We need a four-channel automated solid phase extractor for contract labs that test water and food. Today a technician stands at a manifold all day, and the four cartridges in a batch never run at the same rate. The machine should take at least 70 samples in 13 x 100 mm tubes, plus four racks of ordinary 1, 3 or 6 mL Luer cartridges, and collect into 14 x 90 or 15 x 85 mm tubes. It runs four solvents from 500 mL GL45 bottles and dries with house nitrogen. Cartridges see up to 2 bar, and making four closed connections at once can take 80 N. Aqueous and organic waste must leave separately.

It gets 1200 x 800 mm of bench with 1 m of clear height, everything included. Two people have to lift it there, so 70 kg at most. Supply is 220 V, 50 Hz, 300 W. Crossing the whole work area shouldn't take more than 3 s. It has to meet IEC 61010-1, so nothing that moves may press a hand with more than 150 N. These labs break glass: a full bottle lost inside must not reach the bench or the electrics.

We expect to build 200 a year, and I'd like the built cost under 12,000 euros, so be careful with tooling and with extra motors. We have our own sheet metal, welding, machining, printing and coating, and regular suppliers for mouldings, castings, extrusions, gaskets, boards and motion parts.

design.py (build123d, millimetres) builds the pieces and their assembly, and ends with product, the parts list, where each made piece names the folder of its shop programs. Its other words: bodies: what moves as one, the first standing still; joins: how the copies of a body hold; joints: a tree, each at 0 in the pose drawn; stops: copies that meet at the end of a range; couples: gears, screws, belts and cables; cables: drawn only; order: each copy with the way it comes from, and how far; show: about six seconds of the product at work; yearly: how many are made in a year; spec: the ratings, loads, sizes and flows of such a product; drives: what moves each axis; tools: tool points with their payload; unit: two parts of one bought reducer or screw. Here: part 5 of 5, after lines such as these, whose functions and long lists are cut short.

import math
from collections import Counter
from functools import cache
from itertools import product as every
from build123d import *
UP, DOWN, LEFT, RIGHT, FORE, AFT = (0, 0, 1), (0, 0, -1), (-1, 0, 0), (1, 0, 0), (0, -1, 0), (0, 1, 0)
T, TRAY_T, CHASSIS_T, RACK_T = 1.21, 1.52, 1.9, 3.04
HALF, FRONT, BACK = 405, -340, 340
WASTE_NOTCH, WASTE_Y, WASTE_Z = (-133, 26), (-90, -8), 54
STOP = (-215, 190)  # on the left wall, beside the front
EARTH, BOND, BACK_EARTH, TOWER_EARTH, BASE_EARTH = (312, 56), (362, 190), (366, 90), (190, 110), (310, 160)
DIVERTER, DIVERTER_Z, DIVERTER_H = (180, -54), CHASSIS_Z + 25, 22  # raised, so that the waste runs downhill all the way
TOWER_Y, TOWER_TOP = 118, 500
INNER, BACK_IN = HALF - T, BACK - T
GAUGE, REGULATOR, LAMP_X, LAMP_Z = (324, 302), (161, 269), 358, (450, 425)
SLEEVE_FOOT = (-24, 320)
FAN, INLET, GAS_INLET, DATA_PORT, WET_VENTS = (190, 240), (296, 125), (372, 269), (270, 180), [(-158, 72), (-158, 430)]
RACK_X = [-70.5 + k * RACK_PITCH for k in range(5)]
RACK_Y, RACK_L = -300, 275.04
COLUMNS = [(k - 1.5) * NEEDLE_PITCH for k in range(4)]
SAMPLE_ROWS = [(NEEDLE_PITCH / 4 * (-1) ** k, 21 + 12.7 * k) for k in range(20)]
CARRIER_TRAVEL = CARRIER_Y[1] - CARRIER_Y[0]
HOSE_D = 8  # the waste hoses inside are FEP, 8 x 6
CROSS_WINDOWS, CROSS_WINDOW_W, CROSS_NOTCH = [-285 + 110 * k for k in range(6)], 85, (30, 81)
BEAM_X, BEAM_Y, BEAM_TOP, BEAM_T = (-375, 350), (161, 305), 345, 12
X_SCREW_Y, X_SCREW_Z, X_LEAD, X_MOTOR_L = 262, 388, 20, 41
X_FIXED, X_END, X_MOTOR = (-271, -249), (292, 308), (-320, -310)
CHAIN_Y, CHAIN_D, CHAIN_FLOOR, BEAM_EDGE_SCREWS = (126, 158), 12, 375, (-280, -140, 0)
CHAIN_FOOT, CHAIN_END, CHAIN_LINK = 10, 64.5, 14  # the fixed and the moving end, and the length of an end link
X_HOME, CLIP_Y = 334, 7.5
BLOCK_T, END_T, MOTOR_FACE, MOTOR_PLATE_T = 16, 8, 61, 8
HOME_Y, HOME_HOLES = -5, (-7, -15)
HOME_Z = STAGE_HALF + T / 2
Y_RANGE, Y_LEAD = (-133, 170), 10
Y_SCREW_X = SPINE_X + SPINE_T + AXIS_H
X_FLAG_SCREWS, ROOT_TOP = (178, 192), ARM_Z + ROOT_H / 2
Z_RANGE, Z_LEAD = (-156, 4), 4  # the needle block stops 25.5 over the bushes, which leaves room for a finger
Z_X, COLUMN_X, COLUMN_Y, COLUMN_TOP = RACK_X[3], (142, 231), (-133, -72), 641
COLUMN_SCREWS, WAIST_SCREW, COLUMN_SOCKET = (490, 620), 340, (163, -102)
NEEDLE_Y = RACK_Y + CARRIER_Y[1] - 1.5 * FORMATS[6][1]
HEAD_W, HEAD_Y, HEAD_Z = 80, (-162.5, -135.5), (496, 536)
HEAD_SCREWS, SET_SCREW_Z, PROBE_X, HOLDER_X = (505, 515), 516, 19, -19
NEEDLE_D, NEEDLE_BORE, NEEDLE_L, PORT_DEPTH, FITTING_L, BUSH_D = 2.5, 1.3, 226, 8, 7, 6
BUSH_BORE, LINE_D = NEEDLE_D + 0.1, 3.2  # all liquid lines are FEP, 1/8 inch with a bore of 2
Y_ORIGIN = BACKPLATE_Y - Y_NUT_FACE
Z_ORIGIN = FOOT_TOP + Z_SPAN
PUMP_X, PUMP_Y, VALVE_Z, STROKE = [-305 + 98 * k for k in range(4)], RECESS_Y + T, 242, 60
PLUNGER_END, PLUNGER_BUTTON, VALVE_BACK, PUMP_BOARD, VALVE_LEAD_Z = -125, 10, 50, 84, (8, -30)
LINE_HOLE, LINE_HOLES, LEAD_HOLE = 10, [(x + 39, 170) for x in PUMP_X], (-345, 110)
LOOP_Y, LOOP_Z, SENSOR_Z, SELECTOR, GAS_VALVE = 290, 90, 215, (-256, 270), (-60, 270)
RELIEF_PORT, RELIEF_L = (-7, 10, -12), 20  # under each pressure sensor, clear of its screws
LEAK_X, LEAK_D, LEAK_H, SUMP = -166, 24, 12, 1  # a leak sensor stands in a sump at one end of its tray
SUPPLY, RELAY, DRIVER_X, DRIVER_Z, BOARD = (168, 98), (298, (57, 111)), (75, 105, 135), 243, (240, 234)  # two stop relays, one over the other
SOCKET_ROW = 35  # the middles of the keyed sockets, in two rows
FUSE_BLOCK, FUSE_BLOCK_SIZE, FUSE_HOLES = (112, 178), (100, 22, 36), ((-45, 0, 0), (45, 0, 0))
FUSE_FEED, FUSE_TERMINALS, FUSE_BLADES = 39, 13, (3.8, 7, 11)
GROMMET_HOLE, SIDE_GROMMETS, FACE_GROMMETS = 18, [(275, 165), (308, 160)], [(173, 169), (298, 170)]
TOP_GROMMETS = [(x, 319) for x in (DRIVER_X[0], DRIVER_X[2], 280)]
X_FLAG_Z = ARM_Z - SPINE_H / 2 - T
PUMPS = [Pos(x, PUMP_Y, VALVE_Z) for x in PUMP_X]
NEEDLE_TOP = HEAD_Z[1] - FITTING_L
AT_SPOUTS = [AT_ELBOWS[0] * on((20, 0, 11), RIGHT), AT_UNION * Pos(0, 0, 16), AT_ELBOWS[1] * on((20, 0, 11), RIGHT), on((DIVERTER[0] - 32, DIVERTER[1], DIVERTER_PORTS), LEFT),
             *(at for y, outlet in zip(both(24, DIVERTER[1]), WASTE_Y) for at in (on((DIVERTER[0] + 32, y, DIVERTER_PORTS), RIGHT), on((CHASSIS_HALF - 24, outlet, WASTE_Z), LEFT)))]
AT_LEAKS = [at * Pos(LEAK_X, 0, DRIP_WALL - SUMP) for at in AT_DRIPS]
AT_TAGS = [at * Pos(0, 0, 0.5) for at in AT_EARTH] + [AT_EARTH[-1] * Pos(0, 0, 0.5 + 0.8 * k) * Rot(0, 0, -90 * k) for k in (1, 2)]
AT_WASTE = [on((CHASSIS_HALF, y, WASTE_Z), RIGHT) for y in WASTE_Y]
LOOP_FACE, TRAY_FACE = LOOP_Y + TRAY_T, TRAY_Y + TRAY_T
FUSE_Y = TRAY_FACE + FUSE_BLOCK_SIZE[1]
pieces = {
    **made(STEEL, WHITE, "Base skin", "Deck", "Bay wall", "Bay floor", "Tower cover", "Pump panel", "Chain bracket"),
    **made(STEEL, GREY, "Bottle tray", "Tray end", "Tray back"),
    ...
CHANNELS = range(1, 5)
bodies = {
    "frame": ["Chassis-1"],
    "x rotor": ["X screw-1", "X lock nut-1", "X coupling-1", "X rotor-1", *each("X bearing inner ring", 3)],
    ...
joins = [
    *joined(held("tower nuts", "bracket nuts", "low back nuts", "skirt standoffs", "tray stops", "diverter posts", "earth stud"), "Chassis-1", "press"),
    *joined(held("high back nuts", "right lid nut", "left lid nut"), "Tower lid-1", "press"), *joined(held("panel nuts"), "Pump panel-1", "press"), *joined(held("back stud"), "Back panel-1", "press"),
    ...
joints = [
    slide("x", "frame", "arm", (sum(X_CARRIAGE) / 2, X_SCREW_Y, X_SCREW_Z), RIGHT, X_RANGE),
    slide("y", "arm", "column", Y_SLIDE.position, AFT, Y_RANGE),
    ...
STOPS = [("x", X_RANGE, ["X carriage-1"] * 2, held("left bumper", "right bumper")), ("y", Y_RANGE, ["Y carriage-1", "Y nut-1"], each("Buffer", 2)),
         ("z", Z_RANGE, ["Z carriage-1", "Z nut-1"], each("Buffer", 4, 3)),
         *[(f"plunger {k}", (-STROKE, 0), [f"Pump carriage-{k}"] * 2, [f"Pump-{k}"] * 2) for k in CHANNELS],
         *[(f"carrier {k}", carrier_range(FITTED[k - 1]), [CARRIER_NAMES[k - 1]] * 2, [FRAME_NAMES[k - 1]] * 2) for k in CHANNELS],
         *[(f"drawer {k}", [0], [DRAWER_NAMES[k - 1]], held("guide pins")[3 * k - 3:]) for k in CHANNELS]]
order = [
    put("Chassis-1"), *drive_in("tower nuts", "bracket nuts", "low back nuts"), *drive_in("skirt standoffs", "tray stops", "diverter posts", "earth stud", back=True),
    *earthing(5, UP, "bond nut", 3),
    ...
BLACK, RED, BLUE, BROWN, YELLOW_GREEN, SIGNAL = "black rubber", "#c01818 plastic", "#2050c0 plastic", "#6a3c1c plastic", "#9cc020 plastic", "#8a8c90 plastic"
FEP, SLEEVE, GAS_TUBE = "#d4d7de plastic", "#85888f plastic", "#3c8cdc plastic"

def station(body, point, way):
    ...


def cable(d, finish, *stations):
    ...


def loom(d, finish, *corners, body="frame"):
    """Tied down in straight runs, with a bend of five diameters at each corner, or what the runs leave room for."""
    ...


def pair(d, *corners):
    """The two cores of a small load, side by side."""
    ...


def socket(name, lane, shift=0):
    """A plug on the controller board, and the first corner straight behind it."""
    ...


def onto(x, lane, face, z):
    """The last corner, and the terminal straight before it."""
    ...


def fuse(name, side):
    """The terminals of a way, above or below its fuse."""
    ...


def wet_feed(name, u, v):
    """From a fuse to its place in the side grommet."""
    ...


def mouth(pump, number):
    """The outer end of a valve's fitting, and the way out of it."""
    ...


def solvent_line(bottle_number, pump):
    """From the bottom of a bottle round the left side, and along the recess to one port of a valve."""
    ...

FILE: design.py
def channel_lines(k):
    """Valve to selector; valve to pressure sensor, buffer loop and the sleeve's foot; relief valve to just over the rear drip tray; the sleeve's end to the needle."""
    x, (hole, z), drum = PUMP_X[k], LINE_HOLES[k], 6 * k - 12
    ends = [mouth(k, number) for number in (4, 5)]
    (selector, fore), (needle, aft) = ((tuple(tip), tuple(tip + way * 14)) for tip, way in ends)
    lane, angle = 315.5 + 3.4 * k, math.radians(159 - 46 * k)
    foot = SLEEVE_FOOT[0] + 4.3 * math.cos(angle), SLEEVE_FOOT[1] + 4.3 * math.sin(angle)
    coil = LOOP_Z + math.sqrt(31 ** 2 - 27 ** 2)
    relief = x + RELIEF_PORT[0], LOOP_FACE + RELIEF_PORT[1]
    across = [(hole - 1.7, lane, 238), (SELECTOR[0] + drum, lane, 238)] if k else []
    top = (Z_X + COLUMNS[k], NEEDLE_Y, HEAD_Z[1] + 10)
    return [
        loom(LINE_D, FEP, selector, fore, (x - 14, 168, z + 6), (hole - 1.7, 156, z), (hole - 1.7, lane, z), *across, (SELECTOR[0] + drum, lane, SELECTOR[1] - math.sqrt(19 ** 2 - drum ** 2))),
        loom(LINE_D, FEP, needle, aft, (hole + 1.7, 150, z), (hole + 1.7, 307, z), (hole + 1.7, 307, SENSOR_Z), (x + 15, 307, SENSOR_Z)),
        loom(LINE_D, FEP, (x - 15, 302, SENSOR_Z), (x - 27, 302, SENSOR_Z), (x - 27, 302, coil)),
        loom(LINE_D, FEP, (*relief, SENSOR_Z + RELIEF_PORT[2] - RELIEF_L), (*relief, 168), (relief[0], 326, 168), (relief[0], 326, 47)),
        loom(LINE_D, FEP, (x + 27, 315.5, coil), (x + 27, 315.5, 130), (x + 27, 333, 160), (x + 27, 333, 355 + 5 * k), (*foot, 355 + 5 * k), (*foot, SLEEVE_MOUTH)),
        cable(LINE_D, FEP, station("head", SLEEVE_END, (k - 0.7, 0, -0.6)), station("head", top, DOWN)),
    ]


SLEEVE_MOUTH, SLEEVE_END, PLUG_TOP = TOWER_TOP - 14, (193, -150, 568), COLUMN_TOP + 16
TERMINAL_X, TERMINAL_Y, RELAY_Y, DRIVER_Y, INLET_Y = SUPPLY[0] + 98, TRAY_FACE + 14, TRAY_FACE + 40, TRAY_FACE + 57, BACK - 38
BUS_Y, TIED_Y, TIED_Z = PUMP_Y + 99, BEAM_Y[1] + CLIP_Y, BEAM_TOP - BEAM_T / 2
CHAIN_LOW, CHAIN_HIGH, CHAIN_BEND = CHAIN_FLOOR + CHAIN_D / 2, ROOT_TOP + T + CHAIN_D / 2, -89  # the bend travels half as far as the arm; 10 mm of chain are left at the left end, 24 at the right
CHAIN_R, TAGS = (CHAIN_HIGH - CHAIN_LOW) / 2, [tuple((at * Pos(0, 16, 2)).position) for at in AT_TAGS]
SLEEVE_BEND = (COLUMN_SOCKET[0], COLUMN_SOCKET[1] - 7, PLUG_TOP + 14)
(BUS_WAY, BUS_Z), (SENSE_WAY, SENSE_Z), (Y_WAY, Y_WAY_Z), (FRONT_WAY, FRONT_Z), (TOP_X, TOP_WAY) = *SIDE_GROMMETS, *FACE_GROMMETS, TOP_GROMMETS[2]
FEED_X, (REAR_LEAK, FRONT_LEAK) = FUSE_BLOCK[0] + FUSE_FEED, (tuple(at.position + (0, 0, LEAK_H)) for at in AT_LEAKS)

# Rails
#   220 V, 1.6 A   inlet (switch, 4 A fuse in the live core) to the power supply; earth to the supply and the back panel, on to the chassis, and from there to housing and base; 1 mm2
#   24 V, 2 A      power supply to the controller board (fused there), and from it to relay coils, valves, lamps and fan
#   24 V, 7 A      power supply through both stop relays in series to the fuse block, 2.5 mm2; from there six branches, each with a lead and a fuse of its own:
#                  X, Y and Z driver (1.6 A at most; 0.75 mm2, 3 A), left and right pair of pumps (1.7 A; 0.5 mm2, 3 A), selector (0.4 A; 0.25 mm2, 1 A)
#   5 V, 0.3 A     converter on the board: processor, driver inputs, home switches, pressure sensors, leak sensors, level probe
# Consumers; no two sockets of the board are alike
#   X motor, 1.6 A            X driver, four cores of 0.75 mm2 along the back
#   Y motor, 1.1 A; Y home    Y driver; board; both through the X chain
#   Z motor, 0.7 A; Z home    Z driver; board; one cable of 8 x 0.14 mm2, 5 across, through the sleeve and the column's plug
#   stall alarms              from the three drivers to one input, through their step leads
#   level probe; X home       board, through the sleeve; board, round the beam's right end
#   pumps, selector           their own drivers, on the RS-485 bus, which the board biases and the selector ends; its leads to the pumps, 4 x 0.14 mm2, also feed their logic and valve drivers
#   valve motors, 0.25 A      the valve output of their pump's board, by a 7-core lead with the index sensor's wires
#   pressure and leak sensors six inputs, through the tray's side wall; 2.5 bar stops that channel's pump, and a leak drops the relays and turns the valves to the selector
#   gas valve, diverter, lamps, relay coils   one low-side transistor each, which the two coils share; the fan runs whenever the power is on
#   stop button               in series with the relays' coils and the gas valve; the board reads it too
# Every lead and tube to the back panel has a loop, so the panel can be stood aside
cables = [
    # Mains and power
    *[loom(2.6, finish, (INLET[0] + x, INLET_Y, z), (INLET[0] + x, 295, z), (165, 295, z), (165, 276, z), *onto(TERMINAL_X, 276, TERMINAL_Y, z))
      for finish, x, z in ((BROWN, -7, 131), (BLUE, 7, 125), (YELLOW_GREEN, 0, 119))],
    loom(2.6, YELLOW_GREEN, (INLET[0] + 10, INLET_Y, 108), (INLET[0] + 10, 292, 108), (EARTH[0], 292, 88), (*TAGS[0][:2], 88), TAGS[0]),
    loom(2.6, YELLOW_GREEN, TAGS[4], (BOND[0], 235, TAGS[4][2]), (BOND[0], 310, 40), (388, 240, 90), (TAGS[1][0], 315, 126), (*TAGS[1][:2], 126), TAGS[1]),
    loom(2.6, YELLOW_GREEN, TAGS[5], (392, *TAGS[5][1:]), (392, BOND[1], 55), (*TAGS[2][:2], 78), TAGS[2]),
    loom(2.6, YELLOW_GREEN, TAGS[6], (BOND[0], 100, TAGS[6][2]), (BOND[0], 100, 108), (TAGS[3][0], 100, 108), (*TAGS[3][:2], 130), TAGS[3]),
    *pair(2.4, *socket("power", 286), *onto(TERMINAL_X, 286, TERMINAL_Y, 100)),
    loom(3, RED, (TERMINAL_X, TERMINAL_Y, 76), (TERMINAL_X, 284, 76), *onto(RELAY[0] - 4, 284, RELAY_Y, 76)),
    loom(3, RED, (RELAY[0] + 1, RELAY_Y, 64), (RELAY[0] + 1, 280, 64), *onto(RELAY[0] + 1, 280, RELAY_Y, 100)),
    loom(3, RED, (RELAY[0] - 4, RELAY_Y, 88), (RELAY[0] - 4, 294, 88), (FEED_X, 294, 88), *onto(FEED_X, 294, FUSE_Y, FUSE_BLOCK[1] + FUSE_TERMINALS)),
    loom(3, BLACK, (TERMINAL_X, TERMINAL_Y, 60), (TERMINAL_X, 266, 60), (FEED_X, 266, 60), *onto(FEED_X, 266, FUSE_Y, FUSE_BLOCK[1] - FUSE_TERMINALS)),
    *[core for axis, x, lane in zip("xyz", DRIVER_X, (294, 299, 294)) for start in [fuse(f"{axis} driver", 1)]
      for core in pair(2, start, (start[0], lane, start[2]), *onto(x, lane, DRIVER_Y, 211))],
    *pair(1.6, *socket("relay", 282), *onto(RELAY[0] + 6, 282, RELAY_Y, 108)),
    *pair(1.6, (RELAY[0] + 10, RELAY_Y, 108), (RELAY[0] + 10, 276, 108), *onto(RELAY[0] + 10, 276, RELAY_Y, 50)),
    *pair(1.6, *socket("stop", 268, -2), (FRONT_WAY - 3, 268, FRONT_Z + 2), (FRONT_WAY - 3, 200, FRONT_Z + 2), (FRONT_WAY - 3, 200, 62), (FRONT_WAY - 3, 104, 62), (-386, 104, 62),
          (-386, STOP[0], 62), (-386, STOP[0], STOP[1] - 11)),
    # Drivers and motors
    *[loom(3.5, SIGNAL, *socket(f"{axis} driver", lane), *onto(x, lane, DRIVER_Y, BOARD[1] + SOCKET_ROW)) for axis, x, lane in zip("xyz", DRIVER_X, (310, 305.5, 301))],
    loom(5, BLACK, (DRIVER_X[0], DRIVER_Y, 230), (DRIVER_X[0], TOP_WAY, 230), (DRIVER_X[0], TOP_WAY, TIED_Z), (30, TIED_Y, TIED_Z), (-300, TIED_Y, TIED_Z),
         (X_MOTOR[0] - X_MOTOR_L + 6, 326, TIED_Z), *onto(X_MOTOR[0] - X_MOTOR_L + 6, 326, X_SCREW_Y + 33.5, X_SCREW_Z)),
    loom(4, BLACK, (DRIVER_X[1], DRIVER_Y, 230), (DRIVER_X[1], 322, 230), (DRIVER_X[1], 322, 194), (Y_WAY, 322, 194), (Y_WAY, 322, Y_WAY_Z), (Y_WAY, 140, Y_WAY_Z),
         (Y_WAY, 140, CHAIN_LOW), (CHAIN_FOOT, 140, CHAIN_LOW)),
    loom(2.5, SIGNAL, *socket("y home", 256), (FRONT_WAY + 3, 256, FRONT_Z + 2), (FRONT_WAY + 3, 146, FRONT_Z + 2), (FRONT_WAY + 3, 146, 340), (115, 146, 340), (115, 146, CHAIN_LOW),
         (CHAIN_FOOT, 146, CHAIN_LOW)),
    *[cable(CHAIN_D, "black plastic", station("frame", (CHAIN_FOOT, y, CHAIN_LOW), LEFT), station("frame", (CHAIN_BEND, y, CHAIN_LOW), LEFT),
            station("arm", (CHAIN_BEND - CHAIN_R, y, CHAIN_LOW + CHAIN_R), UP), station("arm", (CHAIN_BEND, y, CHAIN_HIGH), RIGHT), station("arm", (CHAIN_END, y, CHAIN_HIGH), RIGHT)) for y in (CHAIN_Y[0] + CHAIN_D / 2, sum(CHAIN_Y) / 2, CHAIN_Y[1] - CHAIN_D / 2)],
    loom(4, BLACK, (CHAIN_END, 144, CHAIN_HIGH), (Y_SCREW_X, 144, CHAIN_HIGH), (Y_SCREW_X, 174, 457), (Y_SCREW_X, Y_ORIGIN + MOTOR_FACE + 30, 457), body="arm"),
    loom(2.5, SIGNAL, (CHAIN_END, 139, CHAIN_HIGH), (100, 139, CHAIN_HIGH), (100, 130, 455.5), (100, Y_ORIGIN + HOME_Y + 3, 455.5), body="arm"),
    # The Z cable parts inside the box, for the driver and the board
    loom(3.5, BLACK, (DRIVER_X[2], DRIVER_Y, 230), (DRIVER_X[2], TOP_WAY, 230), (DRIVER_X[2], TOP_WAY, 279)),
    loom(2.5, SIGNAL, *socket("sleeve", 292, 2), (210, 292, 279), (DRIVER_X[2], 292, 279), (DRIVER_X[2], TOP_WAY, 279)),
    loom(5, BLACK, (DRIVER_X[2], TOP_WAY, 279), (DRIVER_X[2], TOP_WAY, 420), *((SLEEVE_FOOT[0], SLEEVE_FOOT[1] - 3.3, z) for z in (420, SLEEVE_MOUTH))),
    loom(2, BLACK, *socket("sleeve", 298, -3), (TOP_X - 4, TOP_WAY, 272), (TOP_X - 4, TOP_WAY, 410), *((SLEEVE_FOOT[0] - 4, SLEEVE_FOOT[1] - 2, z) for z in (410, SLEEVE_MOUTH))),
    loom(3, BLACK, (161.5, -103, COLUMN_TOP - 8), (161.5, -103, 604), (183, -116, 604), (183, -116, 628), body="column"),
    loom(2.5, SIGNAL, (164.5, -100.5, COLUMN_TOP - 8), (164.5, -100.5, 580), (164.5, -86, 555), (164.5, -86, Z_ORIGIN + HOME_Y), (Z_X - HOME_Z - 5.5, -86, Z_ORIGIN + HOME_Y), body="column"),
    # Pump bus, sensors and small loads
    loom(4.5, BLACK, *wet_feed("right pumps", 2.5, 2.5), *((x, BUS_WAY + 2.5, z) for x, z in ((36, BUS_Z + 2.5), (36, VALVE_Z - 3), (PUMP_X[3] + 12, VALVE_Z - 3)))),
    loom(4.5, BLACK, *wet_feed("left pumps", -2.5, -2.5), *((PUMP_X[1] + x, BUS_WAY - 2.5, z) for x, z in ((28, BUS_Z - 2.5), (28, VALVE_Z - 3), (12, VALVE_Z - 3)))),
    loom(3.5, BLACK, *wet_feed("selector", 2.3, -2.3), (-330, BUS_WAY + 2.3, BUS_Z - 2.3), (-330, BUS_WAY + 2.3, 268), (-330, 306, 268), (SELECTOR[0] - 21, 306, 268)),
    loom(4, SIGNAL, *socket("bus", BUS_WAY - 2.3), *((x, BUS_WAY - 2.3, z) for x, z in ((203, BUS_Z + 2.3), (36, BUS_Z + 2.3), (36, VALVE_Z + 3), (PUMP_X[3] + 12, VALVE_Z + 3)))),
    *[loom(4, SIGNAL, (a + 12, BUS_Y, VALVE_Z + 3), (b - 12, BUS_Y, VALVE_Z + 3)) for a, b in zip(PUMP_X, PUMP_X[1:])],
    *[loom(4.5, BLACK, (a + 12, BUS_Y, VALVE_Z - 3), (b - 12, BUS_Y, VALVE_Z - 3)) for a, b in (PUMP_X[:2], PUMP_X[2:])],
    loom(3, SIGNAL, (PUMP_X[0] - 12, BUS_WAY - 2.3, VALVE_Z + 3), (-338, BUS_WAY - 2.3, VALVE_Z + 3), (-338, BUS_WAY - 2.3, 278), (-338, 306, 278), (SELECTOR[0] - 21, 306, 278)),
    *[loom(3.5, BLACK, *(at.position + (0, y, VALVE_LEAD_Z[k]) for y, k in ((VALVE_BACK + 4, 0), (VALVE_BACK + 16, 0), (VALVE_BACK + 16, 1), (PUMP_BOARD - 6, 1)))) for at in PUMPS],
    *[loom(2.5, SIGNAL, *socket("sensors", SENSE_WAY + u, 3 * k - 4.5), (189.5 - 3 * k, SENSE_WAY + u, SENSE_Z + v - 2), (x, SENSE_WAY + u, SENSE_Z + v - 2), (x, SENSE_WAY + u, SENSOR_Z - 12))
      for k, (x, (u, v)) in enumerate(zip(PUMP_X, ((-1.5, -1.5), (1.5, -1.5), (-1.5, 1.5), (1.5, 1.5))))],
    loom(2.5, SIGNAL, *socket("sensors", SENSE_WAY + 4.5, -7.5), *((x, SENSE_WAY + 4.5, SENSE_Z - 2) for x in (192.5, 30)), (30, SENSE_WAY + 4.5, 100), (30, 330, 100), (30, 330, 140), (46, 330, 140),
         (46, 330, 52), (46, REAR_LEAK[1], 52), (*REAR_LEAK[:2], 52), REAR_LEAK),
    loom(2.5, SIGNAL, *socket("sensors", BUS_WAY + 5, 7.5), *((x, BUS_WAY + 5, BUS_Z) for x in (177.5, LEAD_HOLE[0])), *((LEAD_HOLE[0], y, LEAD_HOLE[1]) for y in (BUS_WAY + 5, 126)),
         (LEAD_HOLE[0], 126, 170), (FRONT_LEAK[0], 126, 170), (FRONT_LEAK[0], 126, 70), (*FRONT_LEAK[:2], 70), FRONT_LEAK),
    *pair(1.6, *socket("gas", 290), (205, SENSE_WAY - 2, SENSE_Z + 3), (15, SENSE_WAY - 2, SENSE_Z + 3), (15, 297, 245), (GAS_VALVE[0], 297, 245), (GAS_VALVE[0], 297, GAS_VALVE[1] - 12)),
    *pair(1.6, *socket("diverter", 262), (FRONT_WAY, 262, FRONT_Z - 3), (FRONT_WAY, 190, FRONT_Z - 3), (FRONT_WAY, 190, 50), (134, 90, 50), (134, -38, 50), (134, -38, 83),
          (134, DIVERTER[1], 83), (DIVERTER[0] - 14, DIVERTER[1], 83)),
    *pair(1.6, *socket("fan", 284), (150, 284, 222), (150, 294, 222), *onto(FAN[0] + 36, 294, BACK_IN - 25, FAN[1] - 28)),
    loom(4, BLACK, *socket("data", 268), (215, 268, DATA_PORT[1] - 14), (215, 296, DATA_PORT[1] - 14), *onto(DATA_PORT[0], 296, BACK - 28, DATA_PORT[1])),
    loom(2.5, SIGNAL, *socket("x home", TOP_WAY + 4), (TOP_X, TOP_WAY + 4, 272), (TOP_X, TOP_WAY + 4, 316), (380, TOP_WAY + 4, 316), (380, 219, 316), (380, 219, X_FLAG_Z - 3),
         (X_HOME + 3, 219, X_FLAG_Z - 3)),
    *[core for k, z in enumerate(LAMP_Z)
      for core in pair(1.6, *socket("lamps", TOP_WAY - 3.5 * k, 4 * k - 2), (TOP_X + 3 - 2 * k, TOP_WAY - 3.5 * k, 272), (TOP_X + 3 - 2 * k, TOP_WAY - 3.5 * k, 306),
                       (395 - 5 * k, TOP_WAY - 3.5 * k, 306), (395 - 5 * k, 200, 306), (395 - 5 * k, 200, z), *onto(LAMP_X, 200, TOWER_Y + 16, z))],
    # The sleeve carries four lines, the Z wires and the level lead over the arm. It isn't tied to the column: the wires leave it
    # high above their plug, so the head draws its slack from the arch; its end is tied to the head's holder. It is drawn in two lengths
    # It is open PET braid with a wall of 0.5, wrapped round the laid bundle. Over the arch that needs 9.6 of its bore of 12, and after the Z cable has left, 8 of 9
    cable(13, SLEEVE, station("frame", (*SLEEVE_FOOT, SLEEVE_MOUTH), UP), station("frame", (*SLEEVE_FOOT, TOWER_TOP + 5), (0, -0.1, 1)),
          station("column", (130, 50, 851), (0.5, -0.8, 0)),
          station("column", SLEEVE_BEND, (-0.3, -0.1, -1))),
    cable(5, BLACK, station("column", (174, -80, 750), (-0.05, -0.45, -1)), station("column", (*COLUMN_SOCKET, PLUG_TOP), DOWN)),
    cable(10, SLEEVE, station("column", SLEEVE_BEND, (-0.3, -0.4, -1)), station("column", (138, -145, 630), (-0.1, -0.3, -1)), station("head", SLEEVE_END, (1, 0, -0.5))),
    cable(2, BLACK, station("head", SLEEVE_END, (1, 0.1, -0.2)), station("head", (Z_X + PROBE_X, HEAD_Y[1] - 6, HEAD_Z[1] + 15), (0.4, 0, -1))),
    # Liquid. Only four bottles are fitted, so the selector's ports for four more solvents are plugged
    *[solvent_line(number, pump) for number in range(4) for pump in range(4)],
    *[line for k in range(4) for line in channel_lines(k)],
    # Gas: inlet, regulator, valve and selector; each valve's bypass groove joins its selector port to its needle port
    loom(HOSE_D, GAS_TUBE, *((GAS_INLET[0], y, z) for y, z in ((BACK - 24, GAS_INLET[1]), (285, GAS_INLET[1]), (285, 160), (215, 160), (215, REGULATOR[1]), (REGULATOR[0] + 19, REGULATOR[1])))),
    loom(4, GAS_TUBE, (372, 171, REGULATOR[1] + 19), (372, 171, 308), *onto(GAUGE[0], 171, TOWER_Y + 32, GAUGE[1])),
    loom(4, GAS_TUBE, (INNER - 46, *REGULATOR), (70, *REGULATOR), (46, 195, GAS_VALVE[1]), (46, 302, GAS_VALVE[1]), (GAS_VALVE[0] + 18, 302, GAS_VALVE[1])),
    loom(4, GAS_TUBE, (GAS_VALVE[0] - 18, 302, GAS_VALVE[1]), (SELECTOR[0] + 21, 302, SELECTOR[1])),
    # Waste: wash station to channel to diverter, and on to the aqueous and the organic outlet
    *[cable(HOSE_D, FEP, station("frame", a.position, a.z_axis.direction), *way, station("frame", b.position, -b.z_axis.direction))
      for a, b, way in zip(AT_SPOUTS[::2], AT_SPOUTS[1::2], ([], [], [], [station("frame", (CROSS_WINDOWS[-1] + 45, WASTE_Y[1], WASTE_Z + 1), RIGHT)]))],

    *[cable(12, BLACK, station("frame", (at * Pos(0, 0, 20)).position, RIGHT), station("frame", at.position + (62, -10, -12), (0.85, -0.3, -0.5))) for at in AT_WASTE],
]


def together(name, value):
    return {f"{name} {k}": value for k in CHANNELS}


SAMPLE_AT = RACK_X[0] + SAMPLE_ROWS[4][0] - Z_X, RACK_Y + SAMPLE_ROWS[4][1] - NEEDLE_Y

product = {
    "name": "Automated solid phase extractor",
    "yearly": 200,
    "pieces": pieces,
    "bodies": bodies,
    "joins": joins,
    "joints": joints,
    "stops": [{"joint": name, "at": at, "between": [a, b]} for name, ends, movers, fixed in STOPS for at, a, b in zip(ends, movers, fixed)],
    "couples": [{"follows": f"{axis} rotor", "drive": axis, "ratio": -360 / lead, "between": [f"{axis.upper()} screw-1", f"{axis.upper()} nut-1"], "unit": True}
                for axis, lead in (("x", X_LEAD), ("y", Y_LEAD), ("z", Z_LEAD))],
    # Thrust = 2 pi x torque x efficiency / lead, rated with the torque left at full speed. Each driver's current is set so that its motor stalls below
    # the 150 N that IEC 61010-1 allows on a hand, and a stall stops all three. The arm needs 30 N in X, and the head 80 N to seat its needles
    "drives": [
        {"joint": "x", "by": ["X stator-1", "X rotor-1"], "rated": 90, "peak": 124, "speed": 200},  # 1.6 A: 0.32 and 0.44 N m, 90 %
        {"joint": "y", "by": ["Stator-1", "Rotor-1"], "rated": 70, "peak": 122, "speed": 200},  # 1.1 A: 0.19 and 0.32 N m, 60 %
        {"joint": "z", "by": ["Stator-2", "Rotor-2"], "rated": 90, "peak": 129, "speed": 100},  # 0.7 A: 0.15 and 0.21 N m, 40 %
        *[{"joint": f"plunger {k}", "by": [f"Pump-{k}", f"Pump carriage-{k}"], "rated": 67, "peak": 135, "speed": 50} for k in CHANNELS],  # at 45 % of their current
        *[{"joint": f"valve {k}", "by": [f"Valve-{k}", f"Valve rotor-{k}"], "rated": 0.8, "peak": 1.2, "speed": 240} for k in CHANNELS],
    ],
    "tools": [{"on": "Needle block-1", "at": [Z_X, NEEDLE_Y, NEEDLE_TOP - NEEDLE_L], "payload_kg": 0.5}],
    "cables": cables,
    "order": order,
    "show": [
        {"move": {"x": SAMPLE_AT[0], "y": SAMPLE_AT[1]}, "seconds": 1.4},
        {"move": {"z": -108}, "seconds": 1.1},
        {"move": together("plunger", -48), "seconds": 1},
        {"move": {"z": 0}, "seconds": 1.1},
        {"move": {"x": 0, "y": 0}, "seconds": 1.4},
        {"move": {"z": -35}, "seconds": 0.4},
        {"move": together("plunger", -24), "seconds": 0.5},
        {"move": {"y": -CARRIER_TRAVEL, "carrier 3": -CARRIER_TRAVEL, **together("valve", 60)}, "seconds": 0.8},
        {"move": together("plunger", 0), "seconds": 0.5},
        {"move": {"z": 0}, "seconds": 0.4},
    ],
    "spec": {"grams": 55000, "volts": 220, "watts": 300,
             "loads": [{"on": "Needle block-1", "newtons": 80, "way": list(UP), "at": [Z_X, NEEDLE_Y, HEAD_Z[0]]}],  # seating four needles
             "flows": [{"of": "solvent", "bar": 2, "in": [Z_X + COLUMNS[0], NEEDLE_Y, HEAD_Z[1] + 9], "out": [Z_X + COLUMNS[0], NEEDLE_Y, NEEDLE_TOP - NEEDLE_L + 1], "bore": 1.2}]},
}
